**Kick-off: single-wafer plasma dry etching system**

Small fabs and pilot lines still run 200 mm wafers, and their old etchers are wearing out. We will build them a compact replacement, 20 a year.

**Wafers.** 200 x 0.725 mm, in standard cassettes: 25 slots at 6.35 mm, the first at 25.4 mm, 203 mm high. Nothing may touch a wafer's face. Operators set the cassette down 750 to 950 mm above the floor. Swapping an etched wafer for a fresh one takes 45 s at most. The finished cassette is in the operator's hands within 5 minutes of its last wafer. Room air stays out of the etch chamber between lots.

**Process.** Chlorine, BCl3, CF4 and oxygen, on six gas lines. Ion density and ion energy must be set separately. We need 0.5 Pa at 100 sccm, and a base pressure of 0.001 Pa. The wafer's heat goes into chiller water, 4 l/min at 20 °C.

**Site.** With its doors shut the machine fits 900 mm wide, 2500 long and 2500 high, and weighs 1000 kg at most. Supply is three-phase 200 V, 30 kVA including dry pumps and chiller, which stand apart. Vacuum lines join by KF40, process gas by 1/4 inch face-seal fittings. Air comes at 6 bar or more.

**Safety and service.** Loss of power or air must not let air into the etch chamber. Opening a service cover cuts hazardous energy and gas. One technician must be able to open the etch chamber without an outside crane.

**Cost.** Aim for 300,000 dollars factory cost, with no more than 40,000 dollars in tooling that serves this machine alone.

**Means.** We have machining, sheet metal, welding, painting, clean assembly and an electrical bench. Regular suppliers cover castings, forgings, mouldings, technical ceramics, glass, coatings, gears, bellows, circuit boards and vacuum components.

The designer's answer:

**Where the wafer goes**

Moist air and chlorine residues must not meet in the etch chamber, so wafers enter through a lock. A lock for one wafer would be small and quick, but it needs a second robot in room air and is pumped 25 times a lot. I let the whole cassette into vacuum, with a transfer chamber between it and the etch chamber.

Transfer and etch chambers are 500 and 440 mm square, and a gate is 90 thick. Side by side they take 1030 mm, over the 900 allowed. In line, lock, gates, chambers and pump manifold take 1815 mm and leave room behind for switchgear. Generators go under the deck and the gas box above it.

The arm must reach 25 levels, 24 x 6.35 = 152.4 mm apart. If the arm rose, the slit to the lock would have to be about 200 mm high. So the cassette moves instead, by 162 mm on a ball screw, and the slits stay 240 x 47. With the wafer plane at 1020 mm, the cassette is set down at 838.

The arm has two links of 170 mm. Belts at 2:1 and 1:2 keep the blade on a straight line. It reaches 500 mm to the cassette and 560 to the chuck. In the slit there are 5.1 mm over its highest screw heads and 6.5 under the forearm. A second blade would save time, but at rated speeds a swap needs about 21 s: 7 of reaching, 3 of turning, 4 of pin strokes, 6 of gate strokes and 1 of cassette moves. One blade is enough, and cheaper. It is ground alumina, 1.7 mm thick with rims of 0.7. In the cassette that leaves 6.35 - 0.725 - 2.4 = 3.2 mm between wafers. The wafer rests on it by its edge.

**Closing the holes**

The lock door seals on a line 396 x 464 mm, where the air presses with 0.396 x 0.464 x 101 = 18.6 kN. The latch therefore only has to nip the O-ring until pumping starts. The hinge bushes lie in slots, so the vacuum draws the door home without loading the hinges.

A flap gate must rise and then move sideways; a plain slide rubs its seal. I choose a wedge that rises 60 mm into a stepped seat and meets it head on. Its bonded 3 mm cord is squeezed to 2.4, which is 20%, and PEEK cones set that. A 63 mm cylinder gives 3117 mm² x 0.6 MPa = 1870 N. I estimate that the worst closing needs 1550 N. Check valves hold the air in the cylinder when the supply fails.

**Plasma and wafer**

Parallel plates would tie ion density to ion energy, and give a thin plasma at 0.5 Pa. I use a coil over a window for density and a powered electrode for energy, with bought 13.56 MHz generators of 1 kW and 600 W. The window is alumina, 350 x 25 mm, because fluorine would thin a quartz one. On its seal at 165 mm radius, air bends it to 1.2 x 0.101 x (165/25)² = 5.3 MPa. The plasma heats its middle more than its rim, which can stress it further; that difference and its stress have to be worked out before release.

A clamp ring would touch the wafer's face, so the chuck is electrostatic. It pulls with about 3.5 kPa, while helium behind the wafer pushes with 1.3. If both generators' power ended in the electrode, 1.6 kW would warm 4 l/min by 5.7 K.

At 100 sccm the gas load is 0.169 Pa m³/s, so 0.5 Pa needs 340 l/s at the chamber. A 1250 l/s turbo pump leaves the rest for baffle, duct and pendulum valve.

That pump sets the worst mechanical load. A seized rotor gives 16 kN m. Four M16 bolts at 103 mm radius take 39 kN each and lead it into a 160 x 10 mm bar between the frame's sills. At the bolt row the bar sees 26 kN x 268 mm over 31,600 mm³, or 220 MPa, so it is S355.

**What 20 a year means for the shop**

Cast chambers would need patterns and would risk pores in vacuum walls. The tooling limit settles it: lock, gates, chambers and manifold are milled from 6061. The transfer chamber turns about 48 kg of an 84 kg block into chips, which I accept. Milling asks for corners that a long cutter can reach, 25 mm radius inside the lock. Etch chamber, liner, lid, gas ring, electrode and manifold are hard anodised. So are the gate bodies, since chlorine reaches the etch gate's slit and would attack bare aluminium there.

The frame is mostly 40 x 40 x 2.5 tube in S235, welded. Welding pulls it, yet the two chambers are dowelled to one gate. Rather than machine a whole base, I weld on eight small pads and face them in one set-up. Panels are laser-cut 1.5 mm sheet. Shafts, stems and round flanges are turned from stainless steel. Ceramics come pressed and fired from the supplier, and are ground where they seal, locate or carry the wafer.

I buy what others make in series: generators, turbo pump, pendulum valve, servo motors, ball screw, bearings, cylinders, flow controllers, gauges and switchgear. Six surface-mount gas sticks share one header in an exhausted box.

**Putting it together**

The frame comes first, with pads faced and feet fitted, then the water, air and gas units on its service tray. The etch chamber is built complete on the bench, from electrode to coil and matches, and set on its pads from the side. Pump and valve are hung under its manifold, and the pump is packed and bolted to its bar. Etch gate, transfer chamber with arm, and lock gate follow. Next come gas box, switchgear, generators and fascia, then the pedestal with lift and lock. Roof, lock door and side panels close it.

**Check against the brief**

- Cassette: height met, 838 mm; all 25 slots met, with 152.4 mm of the lift's 162.
- Nothing on the wafer's face: met; blade, pins and chuck touch only edge and back.
- Swap in 45 s: to be tested. The 21 s leaves out ramps and releasing the chuck.
- Cassette back in 5 minutes: to be tested. The lock holds 48 litres, or 56 g of nitrogen. A 1.0 mm orifice passes about 0.3 g/s, which gives 3 to 3.5 minutes, and a sintered diffuser calms the flow.
- No room air between lots: met by the lock and two gates; leak rate to be tested.
- Six gas lines: met. Resistance to the four gases: to be tested, above all in the etch gate's slit. Separate density and energy: met in principle, to be tested on wafers.
- 0.5 Pa at 100 sccm, and 0.001 Pa base: to be tested.
- Wafer heat into the chiller water: 5.7 K rise at full power; wafer temperature to be tested.
- Size: met. From latch screw to isolator handle it is 2247 mm long, with side cables about 810 wide, and to the roof box 2200 high.
- Mass: specified as 850 kg, to be weighed. Four M16 threads in the post heads lift it; if only two carry, each takes 4.2 kN.
- Supply: met, 1.73 x 200 V x 76.5 A = 26.5 kVA. Air at 6 bar: to be tested at the gates, since regulator and tubes take a part of it.
- KF40 and face-seal connections: met.
- Loss of power or air: check valves hold the gates, and vacuum and gas valves shut by themselves; to be tested.
- Service covers: switches on the four front and middle side panels and the rear door drop RF, gas, servo and air enables; to be tested. They don't drop the mains contactor, and the two rear side panels and the pedestal's front and side covers have no switch, so the need is not met. Before release all of these must get one, and every cover switch must drop the contactor and shut the vacuum valves, since pumps and chiller stop with it while the control supply would hold those valves open. Wired like the others, five more switches need 20 poles, or 86 mm with their plug, and the interlock board's edges have only 9 and 58 mm free. A larger or second board, its contacts in the safety relay's two channels and the feed of the vacuum valves' coils have to be worked out; the model still lacks these switches and this wiring. With a cover open, check valves also keep compressed air in the gate and pin cylinders. These must get marked bleed valves before release, which aren't in the model yet. The incoming mains stays live even then. A label on each rear side panel says that it comes off only with the site supply locked off. Behind the rear door the main breaker's incoming terminals lie within a finger's reach, and before release they must get a marked shroud. Its shape, its fixing and its room round the mains cores have to be worked out; the model doesn't have it.
- One technician: a 125 kg hand hoist under the roof takes the etch lid with its source, about 35 kg; to be tried.
- Cost and tooling: not costed; both totals must be set against their limits before release. Milled chambers, one blade, bought units and shared parts serve them.

The weakest spot is the gates' closing force. At 6 bar there is 20% in hand; at 5 bar the cylinder gives 1560 N and the margin is gone. If a gate gets no more than that, it needs a larger cylinder or a pressure booster. The wedge also uses 0.6 of its 0.8 mm of side play when it turns as far as its guide allows. The bonded seal costs service time too, since the bonnet and wedge must drop out to change it.

design.py (build123d, millimetres) builds the pieces and their assembly, and ends with product, the parts list, where each made piece names the folder of its shop programs. Its other words: bodies: what moves as one, the first standing still; joins: how the copies of a body hold; joints: a tree, each at 0 in the pose drawn; stops: copies that meet at the end of a range; couples: gears, screws, belts and cables; springs: their two ends; order: each copy with the way it comes from, and how far; show: about six seconds of the product at work; in_place: wound, tied or threaded where it sits; yearly: how many are made in a year; spec: the ratings, loads, sizes and flows of such a product; drives: what moves each axis; tools: tool points with their payload; harnesses: wires and cables with their ends, holds and runs, cut to length. Part 1 of 12:

FILE: design.py
"""Single-wafer plasma dry etcher: cassette lock, transfer chamber and inductive etch chamber in line."""
from bisect import bisect_left
from collections import namedtuple
from itertools import accumulate, cycle, pairwise, takewhile
from math import asin, ceil, cos, degrees, dist, hypot, pi, radians, sin, tan

from build123d import *


# ==== Patterns and places ====
X, Y, Z = Vector(1, 0, 0), Vector(0, 1, 0), Vector(0, 0, 1)


def facing(point, way, across=None):
    """A place at the point whose z looks that way."""
    return Plane(origin=point, x_dir=across, z_dir=way).location


def spot(place, x=0, y=0, z=0):
    return (place * Pos(x, y, z)).position


def heading(place, way=Z):
    return spot(place, *way) - place.position


def grid(xs, ys, zs):
    xs, ys, zs = (v if isinstance(v, (tuple, list)) else (v,) for v in (xs, ys, zs))
    return [(x, y, z) for x in xs for y in ys for z in zs]


def pair(half, middle=0):
    return (middle - half, middle + half)


def diagonal(x, y, z):
    return [(-x, -y, z), (x, y, z)]


def middles(widths):
    """The middles of things of these widths that stand side by side about 0."""
    return [end - width / 2 - sum(widths) / 2 for end, width in zip(accumulate(widths), widths)]


def ring_of(count, radius, z, start=0, x=0, y=0):
    turns = [radians(start + 360 * k / count) for k in range(count)]
    return [(x + radius * cos(a), y + radius * sin(a), z) for a in turns]


# ==== Sizes ====
BOTH = (-1, 1)
CUT = Mode.SUBTRACT
STANDING = (Align.CENTER, Align.CENTER, Align.MIN)

# Standard parts
CAP, PAN, FLAT, HEX = "ISO4762", "ISO7045", "ISO10642", "ISO4017"
VENTED = "vented"  # countersunk like ISO 10642, and bored through so that its blind hole is pumped out
PILLAR_TAP = {4: 10, 6: 20, 10: 25}  # the thread's depth in a pillar's foot, by its size
PITCH = {3: 0.5, 4: 0.7, 5: 0.8, 6: 1, 8: 1.25, 10: 1.5, 12: 1.75, 16: 2}
CLEAR = {3: 3.4, 4: 4.5, 5: 5.5, 6: 6.6, 8: 9, 10: 11, 12: 13.5, 16: 17.5}
HEAD = {3: 5.5, 4: 7, 5: 8.5, 6: 10, 8: 13, 10: 16, 12: 18, 16: 24}  # cap head diameter, and hexagon across flats
PAN_HEAD = {3: (5.6, 2.4), 4: (8, 3.1), 5: (9.5, 3.7)}
KEY = {3: 2.5, 4: 3, 5: 4, 6: 5, 8: 6, 10: 8, 12: 10}
SEAT, PRESS, SLIP = 0.01, 0.03, 0.02  # on the diameter: a bearing ring's and a hub's interference, a pilot's play
SENSORS = {8: (50, 35, 13), 12: (70, 50, 17)}  # IEC 60947-5-2 barrels, pitch 1: length, thread, nut
G18, G14 = (9.73, 0.907), (13.16, 1.337)  # ISO 228: diameter and pitch
N_THREAD = (15.88, 1.058)  # 5/8-24 UNEF of an N jack
N_SLEEVE, N_LINE, N_PIN, N_DEPTH, N_CONTACT = 8, 7, 3, 9, 5  # IEC 61169-16: outer contact, its bore, inner contact, depth of the mating plane, socket
CIRCLIP_GROOVE, CIRCLIP_SLOT, CIRCLIP_T = 19, 1.3, 1.2  # DIN 471 for a shaft of 20
BORE_CLIP_GROOVE, BORE_CLIP_SLOT, BORE_CLIP_T = 37, 1.6, 1.5  # DIN 472 for a bore of 35
CORD, BONDED_T = 5, 2  # O-rings of the chambers; bonded seals under what screws into a vacuum wall
GROOVE_DEPTH, GROOVE_WIDTH = 0.78, 1.3  # in cord diameters: 22% squeeze
DOVETAILS = {5: (9, 60, 10)}  # by cord: floor, flank angle, the cutter's way in
KF = {16: (30, 17.2, 20, 16), 40: (55, 41.2, 44.5, 40)}  # ISO 2861: flange, recess, tube, bore
STUB_SEAL = {16: 22, 40: 48}  # bore of the O-ring under a port stub
RING_GAP = 3.9  # between two flanges on a centring ring
ISO_D, ISO_RECESS, ISO_CIRCLE, ISO_THICK = 285, 213, 260, 16  # ISO-F200
WAFER_D, WAFER_T = 200, 0.725  # SEMI M1
SLIT_W, SLIT_H, SLIT_R, GATE_SLIT_R = 240, 47, 8, 5  # slit 200: 236 x 46, with room for the milled corners

# The wafer's path. Each module has its origin where its axis meets the wafer plane.
LINE_X, WAFER_Z = 50, 1020
LOCK_Y = -245
ROBOT_Y, ETCH_Y, PUMP_Y = 255, 815, 1235
SLIT_Z = -12
LOCK = Pos(LINE_X, LOCK_Y, WAFER_Z)
ROBOT = Pos(LINE_X, ROBOT_Y, WAFER_Z)
ETCH = Pos(LINE_X, ETCH_Y, WAFER_Z)
FLOOR = Location()

# Cabinet and its frame
HALF, DEPTH, TOP, BASE_Z = 350, 1750, 1900, 118
SKIN, BASE_T, SEAM = 1.5, 6, 1  # SEAM: half the gap between two panels
TUBE, TUBE_WALL, TUBE_R, SILL_PROP_T = 40, 2.5, 4, 10
TUBE_WALLS = (-TUBE / 2, TUBE / 2 - TUBE_WALL)
SIDE, UNDER_ROOF, UNDER_BASE = HALF - SKIN, TOP - SKIN, BASE_Z - BASE_T
POST_X, INNER_X = SIDE - TUBE / 2, SIDE - TUBE
FRONT_POST = 80
FRAME_BACK = DEPTH - 22
RAIL_Y = (SKIN + FRONT_POST, FRAME_BACK - TUBE)
TOP_RAIL_Z, SILL_Z = UNDER_ROOF - TUBE / 2, 301
DECK_Z, WAIST_Z, MID_POST_Y, DECK_PROP_Y = 700, 860, 1450, 745
DECK_TOP = DECK_Z + TUBE / 2
LEG_X, ROBOT_LEG_Y, ETCH_LEG_Y, LEG_D, LEG_STUD = 190, 150, 190, 30, 18
DECK_BEAM_Y = (*pair(ROBOT_LEG_Y, ROBOT_Y), *pair(ETCH_LEG_Y, ETCH_Y))
ROOF_BEAM_Y = (470, 1000)
SILL_PROPS = [(-POST_X, 204), (-POST_X, 768), (-POST_X, 1370), (POST_X, 625), (POST_X, 1125), (POST_X, 1359)]
RUNNER_Y, RUNNER_X, RUNNER_W, RUNNER_H = (75, 1660), 306, 60, 30
LUG_Y, LUG_L, LUG_T, LUG_BOLT = (143, 1592), 136, 12, 37
FEET = [(x, y) for x in (-290, 290) for y in (35, 1708)]
FLOOR_PLATE, FLOOR_PLATE_T, BOSS_W, BOSS_H = 110, 8, TUBE - 2 * TUBE_WALL, 20
EARTH_BOSS_D, EARTH_BOSS_H, DOOR_EARTH_Z, STAND_EARTH_Y = 14, 10, (860, 630), (-45, 85)
ANCHOR_X, ANCHOR_Z = (256, 320), (170, 232)  # holes for earthquake brackets
DECK_PAD_W, DECK_PAD_T = 30, 16
LIFTING_POINTS = grid(pair(POST_X), (SKIN + FRONT_POST / 2, FRAME_BACK - TUBE / 2), UNDER_ROOF)  # M16 for eye bolts, in the posts' heads
LEG_Z = DECK_TOP + DECK_PAD_T
# The hoist lifts the etch lid with its source, 35 kg, by 40 and sets it down on the transfer lid. It lifts manifold, valve and pump, 80 kg, over the deck rail.
TRACK_Y, TRACK_W, TRACK_H, TRACK_T, TRACK_SLOT, TRACK_END, TROLLEY_L = (195, 1295), 40, 35, 3, 12, 10, 100
HOIST_TRAVEL, EYE_THREAD = TRACK_Y[1] - TRACK_Y[0] - 2 * TRACK_END - TROLLEY_L, 8
PANEL_SWITCH_Y, DOOR_SWITCH_Z, SWITCH_GAP, DOOR_SWITCH_GAP = (255, 900), 1300, 1, 2.2
SWITCH_STATIONS = [y - RAIL_Y[0] for y in PANEL_SWITCH_Y]
DOOR_SWITCH_NUT = DEPTH - SKIN - DOOR_SWITCH_GAP - FRAME_BACK - 4

# Skin
FRONT = Plane.XZ.offset(-SKIN)  # inner faces, but on the left the outer one, read as (x, z) and (y, z)
RIGHT, LEFT = Plane.YZ.offset(SIDE), Plane.YZ.offset(-HALF)
RIGHT_SEAMS, RIGHT_LOW = (82, 760, 1443), 284
LEFT_SEAMS, LEFT_LOW = (82, 730, 1238), 270
SKIRT_SEAMS, SKIRT_LOW = (82, 204, 768, FRAME_BACK), 108
SKIRT_SLIT = pair(SEAM, 1090), (BASE_Z, LEFT_LOW - 6)  # the third seam is cut in the rear skirt, with a tie at each end
PULL_Z, PULL_W, PULL_H = 853, 90, 28
RIGHT_PULLS, LEFT_PULLS = (212, 631, 872, 1338), (207, 605, 852, 1160)
STIFFENER_Z, STIFFENER_IN, STIFFENER_W, STIFFENER_H = (890, 1750), 60, 40, 15
PANEL_SCREW_Z, PANEL_SCREW_IN = (292, 1878), 20
HOOK_Y, HOOK_T, HOOK_W, HOOK_DROP = 1580, 3, 15, 12
BAYS = [((88, 618), 256), ((632, 1119), 260), ((1131, 1353), 268), ((1365, 1688), RIGHT_LOW)]  # y span, top
SLITS = [((1475, 1570), (301, 304)), ((1595, 1690), (301, 304)), ((1450, 1453), (315, 410))]
APRON_SLIT = (-335, -240), (886, 889)
CABLE_HOLE = ((1390, 1580), (126, 256))
HOSE_HOLE_Y, HOSE_HOLE_Z, HOSE_HOLE_D = 490, (322, 386), 58
UTILITY_Y, UTILITY_LOW = (497, 973), 1766
FASCIA_LOW, GATE_CUT, FRONT_GAP = 943, ((-156, 280), 1076), (-138, 238)
BULKHEAD_HOLES, GROMMET_D, SMALL_GROMMET_D, SENSOR_LEAD_HOLE = [(-80, 340), (190, 500)], 40, 20, (48, 1190)
BAY_X, BAY_Z, BAY_DEPTH = (-306, 56), (1670, 1856), 160
BAY_OPENINGS = ((-22, 1828), (33, 1780))  # right edge and top of each part of the opening
HATCH_X, HATCH_Z = (-136, 220), (1302, 1580)
BACKING_T = 6  # carries the monitor arm
ROOF_BOX_X, ROOF_BOX_Y, ROOF_BOX_W, ROOF_BOX_D, ROOF_BOX_H = 110, 1588, 304, 280, 295
ROOF_BOX = Pos(ROOF_BOX_X, ROOF_BOX_Y, TOP)
MAINS_ENTRY, MAINS_D, FAN, FAN_W, FAN_H = (190, 1517), 27.5, facing((60, 1600, UNDER_ROOF), -Z, X), 160, 51
VENT_W, VENT_Z = 214, (40, 252)
DOOR_HINGE_Z, DOOR_AXIS = (525, 965, 1405, 1845), (-HALF - 4, FRAME_BACK + SEAM)
DOOR_LOCK, TONGUE_T, DOOR_VENT = (285, DEPTH, 1100), 4, -720
REAR_DOOR, RIM_T, RIM_H = facing((0, DEPTH, (BASE_Z + TOP) / 2), -Y, X), 3, DEPTH - FRAME_BACK - 2 * SEAM - SKIN  # folded and welded rim

# Fittings on the fascia
BUTTON_X, BUZZER_Z, BUTTON_Z, STOP_Z = -240, 1485, (1393, 1338), 1178
METER, METER_W, METER_H = (-263, 1278), 96, 42
TOWER_X, TOWER_OUT, TOWER_D, TOWER_Z, TOWER_TIER = 272, 52, 72, (1686, 1881), 44
TOWER_BASE = 36
EARTH_BOX = (272, 1471)
EARTH_BOX_LEAD, TOWER_LEAD = (EARTH_BOX[0] + 24, EARTH_BOX[1]), (TOWER_X, TOWER_Z[0] + 18)
MONITOR_PIVOT, MONITOR_LINK, MONITOR_FOLD = (70, -45, 1481), 205, 26
MONITOR_CABLE_HOLE = (-75, 1330)
MONITOR_CABLE_WAY = [(-30, 25, 100), (64, 12, 105), (64, 12, -70), (64, -22, -70)]  # from the arm's head
MONITOR_ROOT = Pos(*MONITOR_PIVOT)
MONITOR_ELBOW = MONITOR_ROOT * Pos(-MONITOR_LINK, 0, 0) * Rot(0, 0, -MONITOR_FOLD)
MONITOR_HEAD = MONITOR_ELBOW * Pos(MONITOR_LINK, 0, 0) * Rot(0, 0, MONITOR_FOLD)

# Left side
INLET_Y, INLET_Z = (946, 905, 864, 791, 665, 523), 1795
DIAL_Y, DIAL_Z = (724, 602), 1814
SNIFFER_HOLE = (943, 1696)
SLEEVE_D, SLEEVE_BEND, SLEEVE_Y, STRAP_Z = 76, 60, 1430, (730, 1543)
SLEEVE_X = -HALF - SLEEVE_D / 2 - 3
SLEEVE_WAY = [(-290, 1450, 180), (SLEEVE_X, 1440, 180), (SLEEVE_X, SLEEVE_Y, 400), (SLEEVE_X, SLEEVE_Y, 1700), (SLEEVE_X - 10, 1410, TOP + 44),
    (-270, 1330, TOP + 44), (-215, 1030, TOP + 39)]
PUMP_CABLE_WAY = [(-400, 1494, 243), (-450, 1440, 470), (-440, 1365, 590), (SLEEVE_X, 1295, 720), (SLEEVE_X, 1345, 1010)]
LIFT_CABLE_WAY = [(-305, -14, 305), (-262, -14, 490), (-195, -16, 600)]
NITROGEN_WAY = [(-275, -36, 335), (-235, -40, 500), (-195, -48, 610), (30, -52, 635), (150, -52, 640)]

# Instrument bays on the right: units are drawn facing +z, with y up
UNIT_X, PANE_X, PANE_T = 322, 345, 3
RACK_W, RACK_H, RACK_D = 482.6, 132.5, 420  # 19 inch, three units
RF_OUTPUT, PUMP_UNIT_D, CONTROLLER_D = (-150, 66, -RACK_D), 350, 80
UNIT_Y = [sum(ys) / 2 for ys, top in BAYS]
UNITS = [Plane((UNIT_X, y, BASE_Z), x_dir=Y, z_dir=X).location for y in UNIT_Y]
PANE_HOLES = [(229, (22, 118)), (229, (22, 118)), (100, (18, 134)), (155, (33, 130))]  # half pitch, heights
PUMP_UNIT_W, PUMP_UNIT_H = 216, 141
PUMP_DISPLAY = (-59, 24), (91, 107)
PUMP_KEYS, PUMP_KEY_D, KEY_MAT = grid((-61, -36, -11, 14), (51, 70), -1), 14, ((-71, 27), (41, 110), (-2, -1))
HEATER_PANEL_T, HEATER_COLUMNS, HEATER_ROWS = 2, [-105.5 + 53 * k for k in range(5)], (32, 107, 133)
HEATER_PANEL, HEATER_FIXINGS = (321, 160), (pair(139), (36, 134))  # it is screwed to two props under the sill
HEATER_BLANKS = [(HEATER_COLUMNS[k], HEATER_ROWS[0]) for k in (0, 2, 3, 4)] + [(HEATER_COLUMNS[k], HEATER_ROWS[2]) for k in (2, 3, 4)]

# Cassette lock and pedestal, from LOCK
LOCK_HALF, LOCK_FRONT, LOCK_BACK, LOCK_LOW, LOCK_HIGH = 200, -185, 160, -258, 230
LOCK_EDGE_R, SIGHT_SLOT = 4, (34, 156, 8)
LOCK_WALL, DOOR_WALL, LOCK_CORNER_R, LIFT_HOLE, SEAL_LAND = 22, 20, 25, 32, 7
SPLIT_Y, SPLIT_ANGLE = -87, 18.5
SPLIT = Pos(0, SPLIT_Y, (LOCK_LOW + LOCK_HIGH) / 2) * Rot(0, 0, SPLIT_ANGLE) * facing((0, 0, 0), -Y, X)
DOOR_SEAL = (396, 464, 34)  # width, height, corner radius
HINGE_X, HINGE_Y, HINGE_Z, HINGE_H, HINGE_R = -230, -165, (-180, 182), 45, 13
HINGE_PIN, HINGE_BUSH, LUG_H, DOOR_FLOAT = 10, 12, 20, (-0.3, 1.1)
HINGE_PIN_STEP = (HINGE_H + LUG_H) / 2 + 1.5
HINGES = [LOCK * Pos(HINGE_X, HINGE_Y, z) for z in HINGE_Z]
SIGHT, SIGHT_SEAL, SIGHT_T = facing((0, LOCK_FRONT, 2), -Y, X), (46, 168, 14), 12
LATCH_X, LATCH_Z, LATCH_T, LATCH_CHAMFER, STRIKE_T = 155, -270, 19, 1.5, 4
LATCH_SHOULDER, LATCH_SEAT, LATCH_HUB = 25, 14, 14
LATCH = LOCK * facing((LATCH_X, LOCK_FRONT, LATCH_Z), -Y, X)
HOOD_X, HOOD_Y, HOOD_W, HOOD_D, HOOD_H = -2, -38, 190, 195, 95
HOOD_POSTS, HOOD_PILLAR_D = [(-72, 30), (68, 30), (-72, -60)], 10
LOCK_GAUGE = (-160, -115, LOCK_HIGH)
LOCK_EYES = grid(pair(40), 45, LOCK_HIGH)  # M8 for eye bolts, under the hood
LOCK_SWITCH, HOME_GAP = (100, -68), 0.5  # the door leaves its switch within 2 degrees
STAND_TOP, STAND_T, STAND_LOW, ANGLE, ANGLE_T = -265, 10, BASE_Z - WAFER_Z, 30, 3
STAND_X, STAND_FRONT, UNDER_STAND = LOCK_HALF - SKIN, LOCK_FRONT + SKIN, STAND_TOP - STAND_T
LOCK_SWITCH_FACE, LOCK_SWITCH_SINK = 24, LOCK_LOW - SWITCH_GAP - DOOR_SWITCH_NUT - UNDER_STAND  # spot face for its nut
STAND_FEET = [(x, y) for x in pair(168, LINE_X) for y in (-390, -125)]
STAND_SCREW_Z = (-283, -314, -345, -530, -877)
STAND_WAYS = [(-92, 548), (160, 700), BULKHEAD_HOLES[1]]  # motor cable, nitrogen and signals through the rear cover, from the cabinet's datums
LOCK_PADS = [(-185, -100), (-185, 115), (185, 15), (185, 115)]
STUB_L = {40: 100, 16: 45}  # port stubs by KF size
STUB_FLANGE = {40: (84, 10, 35), 16: (50, 8, 19)}  # diameter, thickness, screw radius
VALVE_ARM, NIPPLE_L = 65, 70
LOCK_VENT = facing((110, 122, LOCK_LOW), -Z, Y)
# Each vent's orifice passes 0.3 g/s, which leaves sideways through 17 cm2 of sintered wall. The lock fills in 3.5 minutes, the transfer chamber in 70 s.
DIFFUSER_D, DIFFUSER_H, DIFFUSER_NIPPLE, VENT_ORIFICE = 18, 40, 7, 1
CASSETTE_WATCH = Pos(HOOD_X, HOOD_Y, LOCK_HIGH)  # looks down on the cassette
SLIDE_OUT_WATCH = Pos(45, 94, LOCK_HIGH)  # looks down 4 behind the wafers' edges
LOCK_ROUGH, LOCK_PIRANI = facing((-110, 85, LOCK_LOW), -Z, -X), facing((120, 60, LOCK_LOW), -Z, -Y)

# Cassette lift, from LOCK
LIFT_RANGE = (-2, 160)
SLOTS, SLOT_PITCH, FIRST_SLOT, SLOT_GAP, CASSETTE_H = 25, 6.35, 25.4, 1.8, 203  # SEMI E1
SLOT_MOUTH, H_BAR_Y, H_BAR_W, LOCATOR = 4.8, -40, 6, (28, 6)  # LOCATOR: half length and width of the ribs that take the H-bar
CASSETTE_Z, CASSETTE_X, CASSETTE_Y = -182, 110, (-95, 70)
TABLE_Z, LIFT_FOOT_Z, LIFT_FOOT_T, LIFT_FLANGE_T = -194, -522, 18, 12
LIFT_SHAFT_D, LIFT_PILOT, TABLE_SEAT, TABLE_RELIEF, LIFT_SEAL = 25, 20, 2, 4, STUB_SEAL[40]
LIFT_BELLOWS_D, GATE_BELLOWS_D = (39, 59), (19, 37)
LIFT_BELLOWS = LOCK_LOW - LIFT_FLANGE_T - LIFT_FOOT_Z - LIFT_FOOT_T
SCREW_Y, LEAD, COLUMN_Y, COLUMN_T, RAIL_H = 60, 5, 130, 15, 30
COLUMN_HALF, RIB_H, RAIL_W, RAIL_L, LIFT_STOP_X, LIFT_STOP_H = 62, 45, 20, 280, 36, 40
NUT_PILOT, SUPPORT_PILOT, LIFT_MOTOR_PILOT, CARRIAGE_HALF = 28, 36, 50, 45
CARRIAGE_T, BLOCK_Z, BRACKET_Z, LIFT_MOTOR_Z = 20, -585, -627, -721
SHOULDER_Z = BRACKET_Z + 2
LIFT_HOME = facing((CARRIAGE_HALF + HOME_GAP, 93, BRACKET_Z + 10), -X, Y)
HOME_NUT = COLUMN_HALF - CARRIAGE_HALF - HOME_GAP  # behind the sensor's face

# Slit gates, from the middle of the slit. The seat is a step that faces down: its rear run arches over the slit, its front run passes under it,
# and they meet level with the slit at both ends. The seal lies on the wedge's edges and meets the seat head on, in the last 0.6 of the stroke.
GATE_HALF, GATE_T, GATE_LOW, GATE_HIGH = 200, 90, -100, 62
GATES = [Pos(LINE_X, y, WAFER_Z + SLIT_Z) for y in (-40, 550)]
# Each wedge has its back to the chamber that is opened, lock or etch chamber: that one's air gets under it, and pushes it shut with 540 N.
GATE_SEATS = [GATES[0] * Rot(0, 0, 180), GATES[1]]
GATE_STROKE, WEDGE_HALF, WEDGE_T, WEDGE_LEDGE, WEDGE_H, WEDGE_PLAY = 60, 153, 16, 10, 39, 0.8
SEAT_HALF, SEAT_Z, SEAT_ANGLE, SEAT_BEND, SEAT_R, GATE_WELL = 118, 30, 60, 8, 6, (154, 22)
BEAD, BEAD_GAP, BEAD_Y, BEAD_END = 3, 2.4, (-13.5, 4.5), 141  # the seal: its size, its height when shut, its two runs and their ends
# Two cones on the wedge land in the seat. They set the squeeze, centre the wedge, and carry the 1650 N that 1 bar puts on its side.
GATE_STOPS, GATE_STOP_D, GATE_STOP_CONE, GATE_STOP_FOOT, GATE_STOP_FIT = grid(pair(144), sum(BEAD_Y) / 2, 0), 7, 2, -9, 0.05
GATE_WAIST, GATE_FLANGE, GATE_WAIST_R = 163, 15, 8
GATE_FACES = [facing((0, s * GATE_T / 2, 0), s * Y, X) for s in BOTH]
GATE_DOWELS, DOWEL_D, DOWEL_L = grid(pair(182), 10, 0), 8, 16  # over the middle on one face and under it on the other
SLIT_SEAL, BONNET_SEAL, BONNET_HALF = (264, 72, 20), (317, 53, 10), (163, 37.5)  # the bonnet drops clear of lock and frame
BONNET_Z, GATE_BELLOWS, GATE_CYLINDER_Z = -115, 30, -238
STEM_D, STEM_THREAD, STEM_STUD, COLLAR_T, COLLAR_D = 14, 10, 15, 8, 42
COLLAR_Z = (BONNET_Z - GATE_BELLOWS - COLLAR_T, BONNET_Z - GATE_BELLOWS)
GATE_NUT_H, STEM_ROOT = 5, -WEDGE_H - 10  # ISO 4035
YOKE_D, YOKE_FOOT, YOKE_TUBE, YOKE_BORE, YOKE_FLANGE, YOKE_FLOOR, YOKE_PILOT = 82, 96, 56, 48, 12, 12, 54
# The guide runs in the yoke's bore, and its tongue in the yoke's slot. They hold the wedge within 0.17 degrees: its ends use 0.6 of their 0.8 of play.
GUIDE_T, GUIDE_TONGUE, GUIDE_PLAY, TONGUE_PLAY, GUIDE_FIT = 8, 8, 0.1, 0.05, 0.04
GUIDE_SLOT, GUIDE_SLOT_R, GUIDE_ENTRY = (12.5, 110.5), 3.5, (14, 10, 20)  # the tongue's way in through the flange: length, width, depth
SPANNER_SLOT, SPANNER_DEPTH, SPANNER_Z = 10, 33, GATE_STROKE + 5  # at the flats of the extended rod
# Squeezed by 20%, the seal needs 970 N, with a dry friction of 0.8 on the four ramps beside the slit; with bellows, weight and 1 bar on the wedge's
# front, 1550 N. The cylinder gives 1870 N at 6 bar, and has stroke to spare. When the supply is dumped or lost, check valves shut its air in.
GATE_BORE, GATE_ROD, GATE_FLATS, GATE_SPARE = 63, 16, 13, 3
GATE_CYLINDER_W, GATE_CYLINDER_L, GATE_CYLINDER_HOLES, GATE_CYLINDER_GRIP = 75.5, 49 + GATE_STROKE + GATE_SPARE, 56.5, 79  # ISO 21287

# Transfer chamber and arm, from ROBOT
TRANSFER_HALF, TRANSFER_BORE, TRANSFER_LOW, TRANSFER_FLOOR, TRANSFER_HIGH, TRANSFER_LID = 250, 450, -85, -65, 40, 20
TRANSFER_R, TRANSFER_SEAL = 25, 465
TRANSFER_ROUGH, TRANSFER_PIRANI = facing((150, 0, TRANSFER_LOW), -Z, Y), facing((-90, 120, TRANSFER_LOW), -Z, Y)
LINK, BLADE_REACH, ARM_HOME = 170, 250, -25
TRANSFER_VENT = facing((-140, -160, TRANSFER_LOW), -Z, Y)  # its diffuser stands by the wall, 5 outside the elbow's sweep
BLADE_WATCH = facing((45, 188, TRANSFER_LOW), -Z, Y)  # under the wafer's rim
# With the arm at home, the elbow post's screw stands over this port: the relief valve is its access plug.
TRANSFER_RELIEF = facing(spot(Rot(0, 0, ARM_HOME), LINK, 0, TRANSFER_LOW), -Z, Y)
TRANSFER_PORTS = [face.position for face in (BLADE_WATCH, TRANSFER_RELIEF)]
UPPER = ROBOT * Rot(0, 0, ARM_HOME)
ELBOW = UPPER * Pos(LINK, 0, 0) * Rot(0, 0, 180 - 2 * ARM_HOME)
WRIST = ROBOT * Pos(0, 2 * LINK * sin(radians(ARM_HOME)), 0)
TO_LOCK, TO_ETCH = (degrees(asin((abs(y - ROBOT_Y) - BLADE_REACH) / (2 * LINK))) - ARM_HOME for y in (LOCK_Y, ETCH_Y))
UPPER_Z, FORE_Z = (-60, -54, -36, -31), (-29, -25, -13, -10)  # underside, floor, rim, cover
HOLDER_Z, BLADE_T, HUB_SCREW_R = -9, 1.7, 13.25
BLADE_W, BLADE_POCKET, BLADE_RIM, BLADE_RIM_H, BLADE_SLOPE, BLADE_LEDGE, BLADE_RELIEF = 60, WAFER_D + 0.5, 105, 0.7, 1.3, 4, 0.2
HTD = {3: (0.381, 1.9, 1.3), 5: (0.572, 3.1, 2.15)}  # by pitch: the pitch line's height over the tips, diameter and depth of a gap
SHOULDER_TEETH, ELBOW_TEETH, POST_TEETH, WRIST_TEETH = ARM_TEETH = 68, 34, 25, 50
SHOULDER_PULLEY, ELBOW_PULLEY, POST_PULLEY, WRIST_PULLEY = (round(3 * teeth / pi - 2 * HTD[3][0], 2) for teeth in ARM_TEETH)  # HTD 3M
SHOULDER_RIM, WRIST_RIM, PULLEY_FLANGE, ARM_HUB = 67, 50, 1.5, 32
SHOULDER_PULLEY_H, SHOULDER_BORE, SHOULDER_FIT, REACH_COLLAR = 14, 46, 0.05, 23
HOUSING_LOW, TURN_LOW, LANTERN_LOW = -190, -225, -287
TURN_BEARING, REACH_BEARING, ARM_BEARING = (50, 80, 16), (20, 32, 7), (12, 21, 5)  # 6010, 6804 and 6801: bore, outside, width
TURN_BEARING_Z, REACH_BEARING_Z, ELBOW_BEARING_Z, WRIST_BEARING_Z = (HOUSING_LOW, -106), (TURN_LOW + 2, -72), (-52, -34), (-24, -16)
TURN_SEAL, TURN_SEAL_Z, REACH_SEAL, REACH_SEAL_Z = (50, 72, 8), -81, (20, 35, 7), -62
CIRCLIP_Z = (REACH_BEARING_Z[0] - CIRCLIP_T, REACH_BEARING_Z[1] + REACH_BEARING[2])
SEAL_CLIP_Z = REACH_SEAL_Z + REACH_SEAL[2]
HOUSING_D, HOUSING_PILOT, HOUSING_FLANGE, HOUSING_SEAL, TURN_BORE, ARM_MOTOR_PILOT = 100, 90, 12, 100, 28, 35
TURN_PLATE_Z, TURN_NUT_H, PULLEY_BORE, PULLEY_H = (HOUSING_LOW - 10, HOUSING_LOW + 2), 14, 48, 20
KEY_W, KEY_L, KEY_DEPTH = 6, 14, 3.5  # DIN 6885 A
KEY_SEAT = facing((PULLEY_BORE / 2 - KEY_DEPTH, 0, TURN_LOW + PULLEY_H / 2), X, Z)
LANTERN_D, LANTERN_BORE, LANTERN_TOP, COUPLING_D = 78, 56, 8, 40
SPACER_D, POST_SHOULDER, POST_NECK, POST_FLATS, POST_SEAT, POST_THROW = 56, 14.5, 10, 20, 1.5, 0.5
POST_SOCKET_Z, POST_FOOT_D, POST_FOOT_Z = FORE_Z[2] - 4.5, 24, (UPPER_Z[1] - POST_SEAT, ELBOW_BEARING_Z[0] - 0.8)
BELT_CAM_D, BELT_CAM_H, BELT_CAM_THROW, POST_SCREW_Z = 26, 8, 1, UPPER_Z[0] + 1.5
BELT_CAM_X = LINK - (POST_FOOT_D + BELT_CAM_D) / 2
BELT_CAM = UPPER * Pos(BELT_CAM_X, 0, POST_FOOT_Z[0])
ELBOW_POST, WRIST_POST = UPPER * Pos(LINK, 0, 0), ELBOW * Pos(LINK, 0, 0)
TURN_HOME = facing((0, -SPACER_D / 2 - HOME_GAP, -140), Y, X)
REACH_HOME = facing((0, -COUPLING_D / 2 - HOME_GAP, LANTERN_LOW + 39), Y, X)
BLADE_ROOT, BLADE_CLAMP_T, BLADE_SPRING_H = 35, 3, 0.4
TURN_PULLEY, MOTOR_PULLEY, BELT_SPAN = 94.35, 30.69, 120.8  # HTD 5M, 60 and 20 teeth, belt 450
OUTPUT_D, OUTPUT_KEY, OUTPUT_KEY_TOP, OUTPUT_TURN, SET_SCREW_D, SET_SCREW_L = 13, 5, 8.5, Rot(0, 0, -135), 4, 4  # key DIN 6885 A
SET_SCREW = ROBOT * Pos(-BELT_SPAN, 0, TURN_LOW) * OUTPUT_TURN * facing((0, -OUTPUT_KEY_TOP - SET_SCREW_L, PULLEY_H / 2), -Y)
MOTOR_PLATE_T, GUARD_H, GUARD_RADII, GUARD_WALL, BELT_TAKE_UP = 8, 35, (62, 42), 10, 3
ARM_MOTORS = [ROBOT * Pos(-BELT_SPAN, 0, TURN_PLATE_Z[0] - GUARD_H), ROBOT * Pos(0, 0, LANTERN_LOW - MOTOR_PLATE_T)]

UPPER_RADII, FORE_RADII = (44, 28), (24.5, 34)
ROD_OUT = GATE_STROKE + GATE_SPARE + 8
ROD_END = GATE_CYLINDER_Z + ROD_OUT - GATE_SPARE

# Etch chamber, electrode and source, from ETCH
ETCH_HALF, ETCH_BORE, ETCH_LOW, ETCH_FLOOR, ETCH_HIGH = 220, 370, -180, -155, 130
ETCH_R, LINER_LIP, LID_SEAL, SPACER_SEAL, WINDOW_SEAL = 15, 4, 395, 195, 325
PUMP_PORT_W, PUMP_PORT_Z, PUMP_PORT_R = 270, (ETCH_FLOOR + 2, -50), 25
BAFFLE_T, BAFFLE_R, BAFFLE_SLOTS, BAFFLE_SLOT = 4, 153, 60, (42, 8)
# Two wall zones, left and right, of 2 x 400 W: they bring the chamber from 20 to 60 C in about 40 minutes.
HEATERS, HEATER_D, HEATER_L = grid(pair(175), pair(150), ETCH_LOW), 10, 130
WALL_PROBES, CUT_OUTS = (grid(pair(200), y, ETCH_LOW) for y in (-90, 90))
SIGHT_PORT = facing((-ETCH_HALF, 0, 50), -X, Y)
ELECTRODE_D, ELECTRODE_Z, CHUCK_TOP, WELL_D, RING_D = 230, (-60, -42, -22), -12, 170, 250
CHANNEL_R, CHANNEL_W, CHANNEL_DEPTH, BUSH_D, BUSH_FLANGE = 92, 12, 13, 200, 15
CHUCK_FEED, FILM_DEPTH, PROBE_D, PROBE_COLLAR, FOCUS_BORE = (0, -23, 0), 0.3, 4, 4.8, WAFER_D - 3.7
# 1 kV across 0.3 of alumina and a gap of 0.005 holds the wafer with 3.5 kPa, 95 N. Helium at 1.3 kPa lifts it with 35 N.
CHUCK_D, FILM_D, FILM_T, FILM_MARGIN, HELIUM_BORE = WAFER_D - 4, WAFER_D - 8, 0.1, 2, 1.5
FOCUS_POCKET, FOCUS_LEDGE, SHIELD_BORE = WAFER_D + 1, CHUCK_TOP - ELECTRODE_Z[2] - 0.2, ELECTRODE_D + 0.6
PIN_R, PIN_STROKE, PIN_BELLOWS, PIN_FLANGE_T = 45, 20, 50, 6
# Two springs hold the pins down with 78 N against 50 N of air on the bellows, and press with 116 N when they are up. The pins have their own regulator
# at 3.5 bar (172 N up, 144 N down), and a check plate that keeps them where they are when the air is dumped. Two restrictors hold them to 20 mm/s.
PIN_SPRING_D, PIN_SPRING_WIRE, PIN_SPRING_COILS, PIN_SPRING_FREE, PIN_SPRING_L = 16, 1.4, 13, 88, 48
SPRING_POSTS, SPRING_POST_D, SPRING_POST_STUD, PIN_YOKE_T = diagonal(13, 13, 0), 10, (5, 10), 10
PIN_BORE, PIN_ROD, PIN_FLATS, PIN_CYLINDER_W, PIN_CYLINDER_L, PIN_AIR_Y = 25, 10, 9, 39.5, 39 + PIN_STROKE, 7  # ISO 21287
PINS, WATER_PORTS, RF_FEED = ring_of(3, PIN_R, 0, 90), ring_of(3, PIN_R, 0, 30)[:2], (0, -PIN_R, 0)
PIN_CAP_Z = ELECTRODE_Z[0] - PIN_FLANGE_T - PIN_BELLOWS
YOKE_Z, PIN_CYLINDER_Z, BRIDGE_Z, BRIDGE_T = -180, -186, -255, 10
BRIDGE_TOP, CAN_D, CAN_BORE, CAN_NOTCH, CAN_WATER_X = BRIDGE_Z + BRIDGE_T, 240, 210, (26, 18), -25
CAN_BOLTS = [p for angle in pair(60) for p in ring_of(2, (CAN_D + CAN_BORE) / 4, 0, angle)]
CAN_LEAD = (CAN_D / 2, 34, PIN_CYLINDER_Z - PIN_CYLINDER_L / 2)
CHUCK_FILTER = Rot(0, 0, -15) * facing((CAN_D / 2, 0, BRIDGE_TOP + 20), X, Y)
LID_TOP, WINDOW_Z, WINDOW_D, WINDOW_T, GAS_Z, LID_BORE, PILLAR_D = 160, 155, 350, 25, 143, 310, 20
GAS_RING_BORE, GAS_RING_SEAT, GAS_RING_Z, GAS_RING_PLAY = 294, 316, WINDOW_Z - 3, 0.3
# The nozzles take nearly all of the pressure drop, so the nearest and the farthest differ by 4%.
PLENUM_D, PLENUM_H, NOZZLES, NOZZLE_D = 300, 6, 12, 0.6
PLENUM_SEAL, PLENUM_CORD, PLENUM_SEAL_Z = 306, 2.5, pair(6, GAS_Z)  # squeezed by 20%
HELIUM_RINGS, HELIUM_SPOKES, HELIUM_GROOVE = (90, 60), 6, (2, 0.05)  # radii, number, width and depth
WINDOW_SEAT, PIN_D, PIN_BELLOWS_D = WINDOW_D + 1, 3, (9, 20)
SHIELD_D, SHIELD_H, SHIELD_T, DRUM_T, SHIELD_POSTS = 420, 130, 8, 2, grid(pair(165), pair(165), LID_TOP)
SHIELD_TOP = LID_TOP + SHIELD_H + SHIELD_T
LID_EYES = [(s * 30, s * 195, SHIELD_TOP) for s in BOTH]
COIL_Z, COIL_TUBE, COIL_WALL, COIL_START, COIL_RADII, COIL_BEND = 188, 6.35, 0.8, 70, (75, 90, 105, 120), 15
COIL_SEAT, COIL_THROAT, COIL_MOUTH, COIL_GRIP, COIL_X = 6.5, 5.7, 7.6, 13, [COIL_START]
for k, radius in enumerate(COIL_RADII):
    COIL_X.append(COIL_X[-1] + 2 * radius * (1 if k % 2 else -1))
COIL_ENDS, COIL_POSTS = [(COIL_X[0], -COIL_BEND - COIL_GRIP), (COIL_X[-1], COIL_BEND)], [(-5, 75), (10, -90), (-5, 105), (10, -120)]
MATCH_W, MATCH_D, MATCH_H, MATCH_T = 320, 260, 130, 3
MATCHES = [ETCH * Pos(0, 0, SHIELD_TOP), ETCH * facing((0, 0, BRIDGE_Z), -Z, X)]
CAPACITOR_X, STEPPER_X, TUNER_Y, TUNER_Z = 138, -41, 70, 62
TUNERS = [match * facing((0, y, TUNER_Z), X, Y) for match in MATCHES for y in pair(TUNER_Y)]
MOTOR_SOCKET, COIL_WATER, COIL_WATER_D = facing((-MATCH_W / 2, 35, 45), -X, Y), facing((-5, MATCH_D / 2, 87), -Y), 20
COIL_TOP, UNION_GRIP, JACK_L = SHIELD_TOP + 45, 12, 18
CAPACITOR_WALL_T, DETECTOR_W, DETECTOR_Z = 15, 40, (-20, 46)  # from the jack's axis
# Each match is an L network: jack and input bar; the load capacitor (+y) to earth; the tune capacitor (-y) to the load.
STRAP_T, STRAP_W, FEED_Z, RF_ROD_D = 1, 20, 22, 12
TERMINAL_X, TERMINAL_Z, EARTH_SCREW = CAPACITOR_X - STRAP_T - 95, TUNER_Z - 21, (128, 36)
CLAMP_W, CLAMP_H, CLAMP_SLIT, CLAMP_BORE = 12, 8, 2, 6.4
COIL_CLAMPS = [MATCHES[0] * Pos(*end, z + STRAP_T) for end, z in zip(COIL_ENDS, (FEED_Z, MATCH_T))]
RF_ROD_L = ELECTRODE_Z[0] - BRIDGE_Z + FEED_Z
INDUCTOR_WIRE, INDUCTOR_R, INDUCTOR_PITCH, INDUCTOR_TURNS, INDUCTOR_LEG = 4, 21, 7, 9.5, 52
INDUCTOR_START = (COIL_START, -16)
INDUCTOR_END = (INDUCTOR_START[0] - INDUCTOR_TURNS * INDUCTOR_PITCH, INDUCTOR_START[1] + 2 * INDUCTOR_R)

# Pumping
MANIFOLD_HALF, MANIFOLD_HIGH, MANIFOLD_END, MANIFOLD_EAR, MANIFOLD_R = 160, -20, 570, (38, 20), 10
PUMP_AXIS, DUCT_END, PUMP_THROAT, ISO_SEAT = PUMP_Y - ETCH_Y, 530, 207, 4.5
THROTTLE = Pos(LINE_X, PUMP_Y, WAFER_Z + ETCH_LOW - RING_GAP)
THROTTLE_NECK, THROTTLE_H, PENDULUM_R, PENDULUM_SWING = 61, 131, 190, 72
PENDULUM_PIVOT = (-PENDULUM_R * sin(radians(PENDULUM_SWING / 2)), -PENDULUM_R * cos(radians(PENDULUM_SWING / 2)))
TURBO = THROTTLE * facing((0, 0, -THROTTLE_H - RING_GAP), -Z, -X)
# A seized rotor gives up to 16 kN m. Four M16 of class 10.9 in the pump's base take 39 kN each, half of what shears their threads,
# and lead it into both sills by a bar, which it bends to 220 MPa.
TURBO_H, PUMP_BAR_W, PUMP_BAR_T = 400, 160, 10  # upward the bar gives 2.3 kN/mm, and so follows the pump as that hangs
PACKER_L, PACKER_T = 240, 6  # with the packer drawn out, the pump drops clear of its centring ring
ISO_HOLES = ring_of(12, ISO_CIRCLE / 2, 0, 15)
BEYOND = Pos(0, 0, RING_GAP)  # from a flange's face, looking out, to the next part's face
VALVE_SIDE = BEYOND * facing((VALVE_ARM, 0, VALVE_ARM), X, Z)  # from an angle valve's inlet joint to its outlet face
BACKING = TURBO * facing((153, 0, 272), X, Y)
TEE = BACKING * VALVE_SIDE * BEYOND
TEE_ENDS = [TEE * facing((0, s * VALVE_ARM, VALVE_ARM), s * Y, X) for s in BOTH]
BYPASS_Y, BYPASS_REACH = 1408, 150
BYPASS = facing((TEE.position.X + BYPASS_REACH - LINE_X, BYPASS_Y - BYPASS_REACH - ETCH_Y, MANIFOLD_HIGH), Z, Y - X)
PROCESS_GAUGES = [facing((20, 500, MANIFOLD_HIGH), Z, X), facing((80, ETCH_HALF, 60), Y, Z)]  # the second reads the chamber above the wafer
HELIUM_DUMP, MANIFOLD_EYE = facing((-MANIFOLD_HALF, 336, -100), -X, -Y), (0, 410, MANIFOLD_HIGH)
PORTS = {40: [LOCK * LOCK_ROUGH, ROBOT * TRANSFER_ROUGH, ETCH * BYPASS, ETCH * SIGHT_PORT],
    16: [LOCK * LOCK_PIRANI, ROBOT * TRANSFER_PIRANI, *[ETCH * face for face in PROCESS_GAUGES]]}
KF_FACES = {size: [face * Pos(0, 0, STUB_L[size]) for face in faces] for size, faces in PORTS.items()}
LOCK_OUTLET = KF_FACES[40][0] * VALVE_SIDE * BEYOND * Pos(0, 0, NIPPLE_L)
KF_FACES[40] += [KF_FACES[40][0] * VALVE_SIDE, LOCK_OUTLET, KF_FACES[40][1] * VALVE_SIDE, KF_FACES[40][2] * VALVE_SIDE, BACKING, BACKING * VALVE_SIDE,
    *TEE_ENDS]
# The roughing pump stands apart. Its line branches to LOCK_OUTLET and ROUGH_END, each behind its own valve; the backing pump's goes to FORELINE_END.
ROUGH_END = facing((-285, HOSE_HOLE_Y, 353), X, Y)  # inside the sill, with room for a clamp all round
FORELINE_END = facing((-HALF + 15, 1540, 190), X, Y)

MANIFOLD_FACE, MANIFOLD_SEAL = facing((0, ETCH_HALF, sum(PUMP_PORT_Z) / 2), -Y, X), (296, 129, 38)

# Gas box. A stick is drawn with its flow along x and its parts on z = STICK_T.
GAS_BOX_X, GAS_BOX_D, GAS_BOX_Y, GAS_BOX_Z = -130, 175, (440, 1030), (1400, UNDER_ROOF - TUBE)
GAS_BOX = facing((GAS_BOX_X, sum(GAS_BOX_Y) / 2, sum(GAS_BOX_Z) / 2), -X, -Y)
GAS_COVER_POSTS = grid(pair(270), (-200, 110), GAS_BOX_D)
EXHAUST, EXHAUST_D, EXHAUST_WALL, GAS_PILLAR_D = (-215, 735), 100, 2, 12
STICK_L, STICK_W, STICK_T, STICK_TOP, GAS_TUBE, GAS_WALL = 250, 30, 20, 1740, 6.35, 0.9
C_SEAL, C_SEAT, HEADER_BORE = (4.6, 7.1), (7.4, 0.6), 6
STICKS = [facing((GAS_BOX_X - SKIN, y, STICK_TOP), -X, -Z) for y in INLET_Y]
GAS_AXIS_X = GAS_BOX_X - SKIN - STICK_T / 2
STICK_VALVES, STICK_FILTER, STICK_MFC, STICK_OUTLET = (25, 200), 57, 128, 232
FILTER_H, WELD_STUB = 18, 8  # the transducer is stacked on the filter; weld end 6.35
MOUNT_SQUARE, MOUNT_PORT, MFC_PORTS = 21.8, 7.75, 92  # surface mount 1.125
# The header is screwed across the sticks on C-seals. With the final valve shut, the purge valve fills each stick with nitrogen back to its inlet valve,
# and the chamber pumps it out again. With both open it vents the etch chamber; the relief valve blows off inside the exhausted box.
# Its screws stand on opposite corners of the mounting square, 7 clear of the passages, which run along the sticks' middles.
HEADER_X, HEADER_Y, HEADER_Z = GAS_AXIS_X - STICK_T, (min(INLET_Y) - 15, max(INLET_Y) + 20), STICK_TOP - STICK_OUTLET
FINAL_Y = sum(INLET_Y[2:4]) / 2
PURGE, FINAL = HEADER_PARTS = [facing((HEADER_X - STICK_T / 2, y, HEADER_Z), -X, -Z) for y in (565, FINAL_Y)]
PURGE_PORT, GAS_LINE_WAY = (21, 0, 18), (72, 38)  # the opening passes the line's flange, and the box draws its air by it
PURGE_WAY = Pos(spot(PURGE, *PURGE_PORT).X, PURGE.position.Y, GAS_BOX_Z[0])
SEALED_PORTS = [LOCK * LOCK_VENT, ROBOT * TRANSFER_VENT, LOCK * SLIDE_OUT_WATCH, ROBOT * BLADE_WATCH, ROBOT * TRANSFER_RELIEF, ETCH * HELIUM_DUMP,
    LOCK * Pos(*LOCK_GAUGE), facing((HEADER_X, HEADER_Y[1], HEADER_Z), Y), LOCK * CASSETTE_WATCH]
ON_SEAL = Pos(0, 0, BONDED_T)
GAS_FLANGE, GAS_LOOP = ETCH * facing((-ETCH_HALF, 0, GAS_Z), -X, Y), 40
PILOTS, GAS_MODULE = (facing((GAS_BOX_X - SKIN, y, 1590), -X, -Y) for y in (475, 996))
PILOT_AIR, GAS_BUS = facing((-235, GAS_BOX_Y[0], 1610), Y), facing((-255, GAS_BOX_Y[1], 1605), -Y)
BAY_WAY = facing((BAY_X[1], 48, 1760), X)
EXHAUST_SWITCH = facing((-200, GAS_BOX_Y[1], 1780), Y, X)

# Switchgear, on a plate that faces the rear door
GEAR_T, GEAR_Z = 2, (340, 1850)
GEAR = facing((0, MID_POST_Y + TUBE / 2 + GEAR_T, 0), Y, -X)
DIN_ROWS, ROW_L, DIN_H, END_CLAMP, POLE, MODULE, TERMINAL = (1510, 1210, 625), 514, 7.5, 9.5, 17.8, 45, 6.2
# The terminal row by groups. Terminals of one net are bridged, and the rail joins the PE terminals and the one that earths 0 V.
OUTSIDE_UNITS = ("BACKING", "ROUGHING", "CHILLER")
RACK_LOADS = {"Source generator": ("SOURCE", 10), "Bias generator": ("BIAS", 6.5), "Pump controller": ("TURBO", 5)}  # net and amps
TERMINALS = {"right wall": "R_SSR R_HOT R_HOT R_HOT HEAT_B HEAT_B", "controllers": "HEAT_A HEAT_B",
    "left wall": "HEAT_B HEAT_B HEAT_B L_HOT L_HOT L_HOT L_SSR LINE_SSR",
    "earth": "PE PE", "wrist": "PE", "bond": "0V", "rack": "SOURCE_A SOURCE_B PE BIAS_A BIAS_B PE TURBO_A TURBO_B PE",
    "outside": " ".join(f"{unit}_A {unit}_B {unit}_C PE" for unit in OUTSIDE_UNITS)}
TERMINAL_GROUPS = [TERMINAL * len(nets.split()) for nets in TERMINALS.values()]
CASES = {  # width, height, depth to the shoulder, height of the nose, depth
    "Circuit breaker": (2 * POLE, 85, 44, 45, 68), "Branch breaker": (3 * POLE, 85, 44, 45, 68), "Main contactor": (70, 140, 106, 84, 152),
    "Logic controller": (110, 100, 62, 60, 70), "Signal module": (MODULE, 100, 62, 60, 70), "Safety relay": (MODULE / 2, 100, 80, 60, 114),
    "Supply distributor": (MODULE, 100, 70, 60, 90), "Control supply": (85, 125, 115, 100, 128), "Heater relay": (MODULE / 2, 90, 80, 50, 100),
    "Terminal row": (sum(TERMINAL_GROUPS), 56, 30, 24, 40), "Stepper driver": (MODULE, 90, 70, 60, 100), "End clamp": (END_CLAMP, 50, 20, 24, 28)}
ROWS = [["End clamp", *row, "End clamp"] for row in (
    ["Circuit breaker", "Main contactor", *["Branch breaker"] * 3, *["Circuit breaker"] * 5],
    ["Logic controller", *["Signal module"] * 5, "Safety relay", "Supply distributor", "Control supply"],
    [*["Heater relay"] * 3, "Terminal row", *["Stepper driver"] * 2])]
ON_RAILS = [(name, GEAR * Pos(x, level, DIN_H)) for row, level in zip(ROWS, DIN_ROWS) for name, x in zip(row, middles([CASES[n][0] for n in row]))]
CONTACTOR = dict(ON_RAILS)["Main contactor"]
COMB, COMB_POLES, BREAKER_ENTRY, WIRE_ENTRY = CONTACTOR * Pos(CASES["Main contactor"][0] / 2, -CASES["Branch breaker"][1] / 2), 19, 22, 7.5
MAIN_BREAKER, COMPUTER, EARTH_BAR, GEAR_WAYS = (-CONTACTOR.position.X, 1720), (120, 1770), (-260, 1690), [(283, 1700), (-136, 1287)]

ISOLATOR, ISOLATOR_SHAFT, ROTARY_TOP = facing((-MAIN_BREAKER[0], DEPTH, MAIN_BREAKER[1]), Y, X), 8, 115
DRIVE_ROW, EARTH_BAR_W, EARTH_BAR_T, EARTH_POINTS = 925, 25, 10, (35, 0, -35)
SERVO_DRIVES, CHUCK_SUPPLY, UNIT_HOLES = [(x, DRIVE_ROW) for x in (78, 124, 170)], (-220, DRIVE_ROW), [(0, 78, 4), (14, -78, 4)]
DUCT_W, DUCT_H, DUCT_T, FINGER_PITCH, FINGER_GAP, DUCT_X = 60, 80, 2, 20, 8, 290
DUCT_EXIT = ((262, 296), (528, 652))  # cut out of the upright ducts' floors; the plate's opening is larger
DUCT_LEVELS, SHORT_DUCT = {"Breaker duct": 1620, "Upper duct": 1345, "Middle duct": 1075, "Lower duct": 740, "Bottom duct": 490}, 374
DUCT_TOP, DUCT_LOW = DUCT_LEVELS["Breaker duct"] + DUCT_W / 2, DUCT_LEVELS["Bottom duct"] - DUCT_W / 2
DUCT_SPANS = {**{name: ((ROW_L / 2 - (SHORT_DUCT if name == "Breaker duct" else ROW_L), v), (ROW_L / 2, v)) for name, v in DUCT_LEVELS.items()},
    "Left duct": ((DUCT_X, DUCT_TOP - ROW_L - 2 * SHORT_DUCT), (DUCT_X, DUCT_TOP)), "Right duct": ((-DUCT_X, DUCT_LOW), (-DUCT_X, DUCT_LOW + 2 * ROW_L))}
DUCT_SPANS["Bottom duct"] = DUCT_SPANS["Bottom duct"][::-1]
DUCT_CUTS = {"Outer duct": ["Upper duct", "Bottom duct"], "Inner duct": ["Middle duct", "Lower duct"],  # those that are cut alike
    **{name: [name] for name in ("Breaker duct", "Left duct", "Right duct")}}
DUCT_COPY = {name: f"{cut}-{k}" for cut, names in DUCT_CUTS.items() for k, name in enumerate(names, 1)}
DUCTS = {name: GEAR * facing((Vector(a) + b) / 2, Z, Vector(b) - a) for name, (a, b) in DUCT_SPANS.items()}
DUCT_L = {name: (Vector(b) - a).length for name, (a, b) in DUCT_SPANS.items()}
COVER_LENGTHS = {**dict.fromkeys(DUCTS, [ROW_L]), "Breaker duct": [SHORT_DUCT], "Left duct": [SHORT_DUCT, ROW_L, SHORT_DUCT], "Right duct": [ROW_L] * 2}
DUCT_COVERS = {cover: [(name, x) for name, lengths in COVER_LENGTHS.items() for x, own in zip(middles(lengths), lengths) if own == length]
    for cover, length in (("Duct cover", ROW_L), ("Short duct cover", SHORT_DUCT))}

# Interlock board. Each guard's first channel pulls in a relay, and its second goes on to the controller, which compares them.
# Motion: SAFE and the five covers give GUARDED, which holds the air dump valve on, and with the lock door LIFT_OK. With the arm home that gives
# HOME_OK, for the arm's turn, both coils of the lock gate and the etch gate's closing coil; with the arm home or a gate open, ARM_OK for its reach.
# Process: SAFE, the five covers, etch gate shut and exhaust give VENT_OK, for the purge and final valves alone. With vacuum that gives GAS_OK,
# for the sticks' valves, and with the flow through both coil and electrode, RF_OK.
BOARD_W, BOARD_H, BOARD_T, STANDOFF_H, BOARD_PITCH = 230, 130, 1.6, 25, 3.81
BOARD, BOARD_HOLES = GEAR * Pos(-67, DRIVE_ROW, STANDOFF_H), grid(pair(80), pair(47), 0)
GUARD_NETS = [f"+24V GUARD{k}_B 0V GUARD{k}_A" for k in range(1, 7)]
BOARD_EDGES = {
    1: {"J1": " ".join(GUARD_NETS[:2] + GUARD_NETS[4:]), "J2": "+24V 0V WATER +24V 0V CHILLER +24V VACUUM", "J3": "+24V 0V SAFE",
        "J4": " ".join(f"GUARD{k}_B" for k in range(1, 7)) + " COVERS WATER_ON EXHAUST_ON VACUUM_ON", "J5": " ".join(GUARD_NETS[2:4])},
    -1: {"J9": "+24V LOCK_SHUT LOCK_OPEN +24V ETCH_SHUT ETCH_OPEN GUARDED 0V HOME_OK 0V", "J6": "LIFT_OK 0V HOME_OK 0V ARM_OK 0V RF_OK",
        "J7": "+24V 0V EXHAUST GAS_OK 0V VENT_OK", "J8": "SOURCE_LOOP SOURCE_ON BIAS_LOOP BIAS_ON", "J10": "+24V 0V REACH_HOME 0V REACH_HOME"}}
BOARD_PLUGS = {ref: (x, side, nets.split()) for side, plugs in BOARD_EDGES.items()
    for (ref, nets), x in zip(plugs.items(), middles([BOARD_PITCH * len(nets.split()) + 10 for nets in plugs.values()]))}

# Cable rails, risers and the service tray
CABLE_RAIL_L, CABLE_RAIL_W, CABLE_RAIL_H, CABLE_RAIL_T, TIE_PITCH, TIE_SLOT, TIE_BRIDGE = 1420, 120, 14, 2, 130, (10, 3), 12
DECK_RAIL_AT, FLOOR_RAIL_AT, LANE_PITCH = (745, 585), (-240, 810), 36
CABLE_RAILS = [*[facing((s * (INNER_X - CABLE_RAIL_H), *DECK_RAIL_AT), s * X, Y) for s in BOTH], facing((*FLOOR_RAIL_AT, BASE_Z + CABLE_RAIL_H), -Z, Y)]
RISER_X, RISER_Z, RISER_LANE, RISERS = 313, (DECK_TOP, UNDER_ROOF - TUBE), 24, [(-1, 168), (-1, 1073), (-1, 1151), (1, 168)]
RAIL_TIES, RISER_TIES = 10, 9
GAS_TIE_Y, TURRET_LOOP_Z = (595, 828), 330
TRAY_Y, TRAY_Z, TRAY_T, TRAY_RIM = (600, 1060), 291, 2.5, 45
TRAY_FLOOR, RIM_Z = TRAY_Z + TRAY_T, TRAY_Z + 27
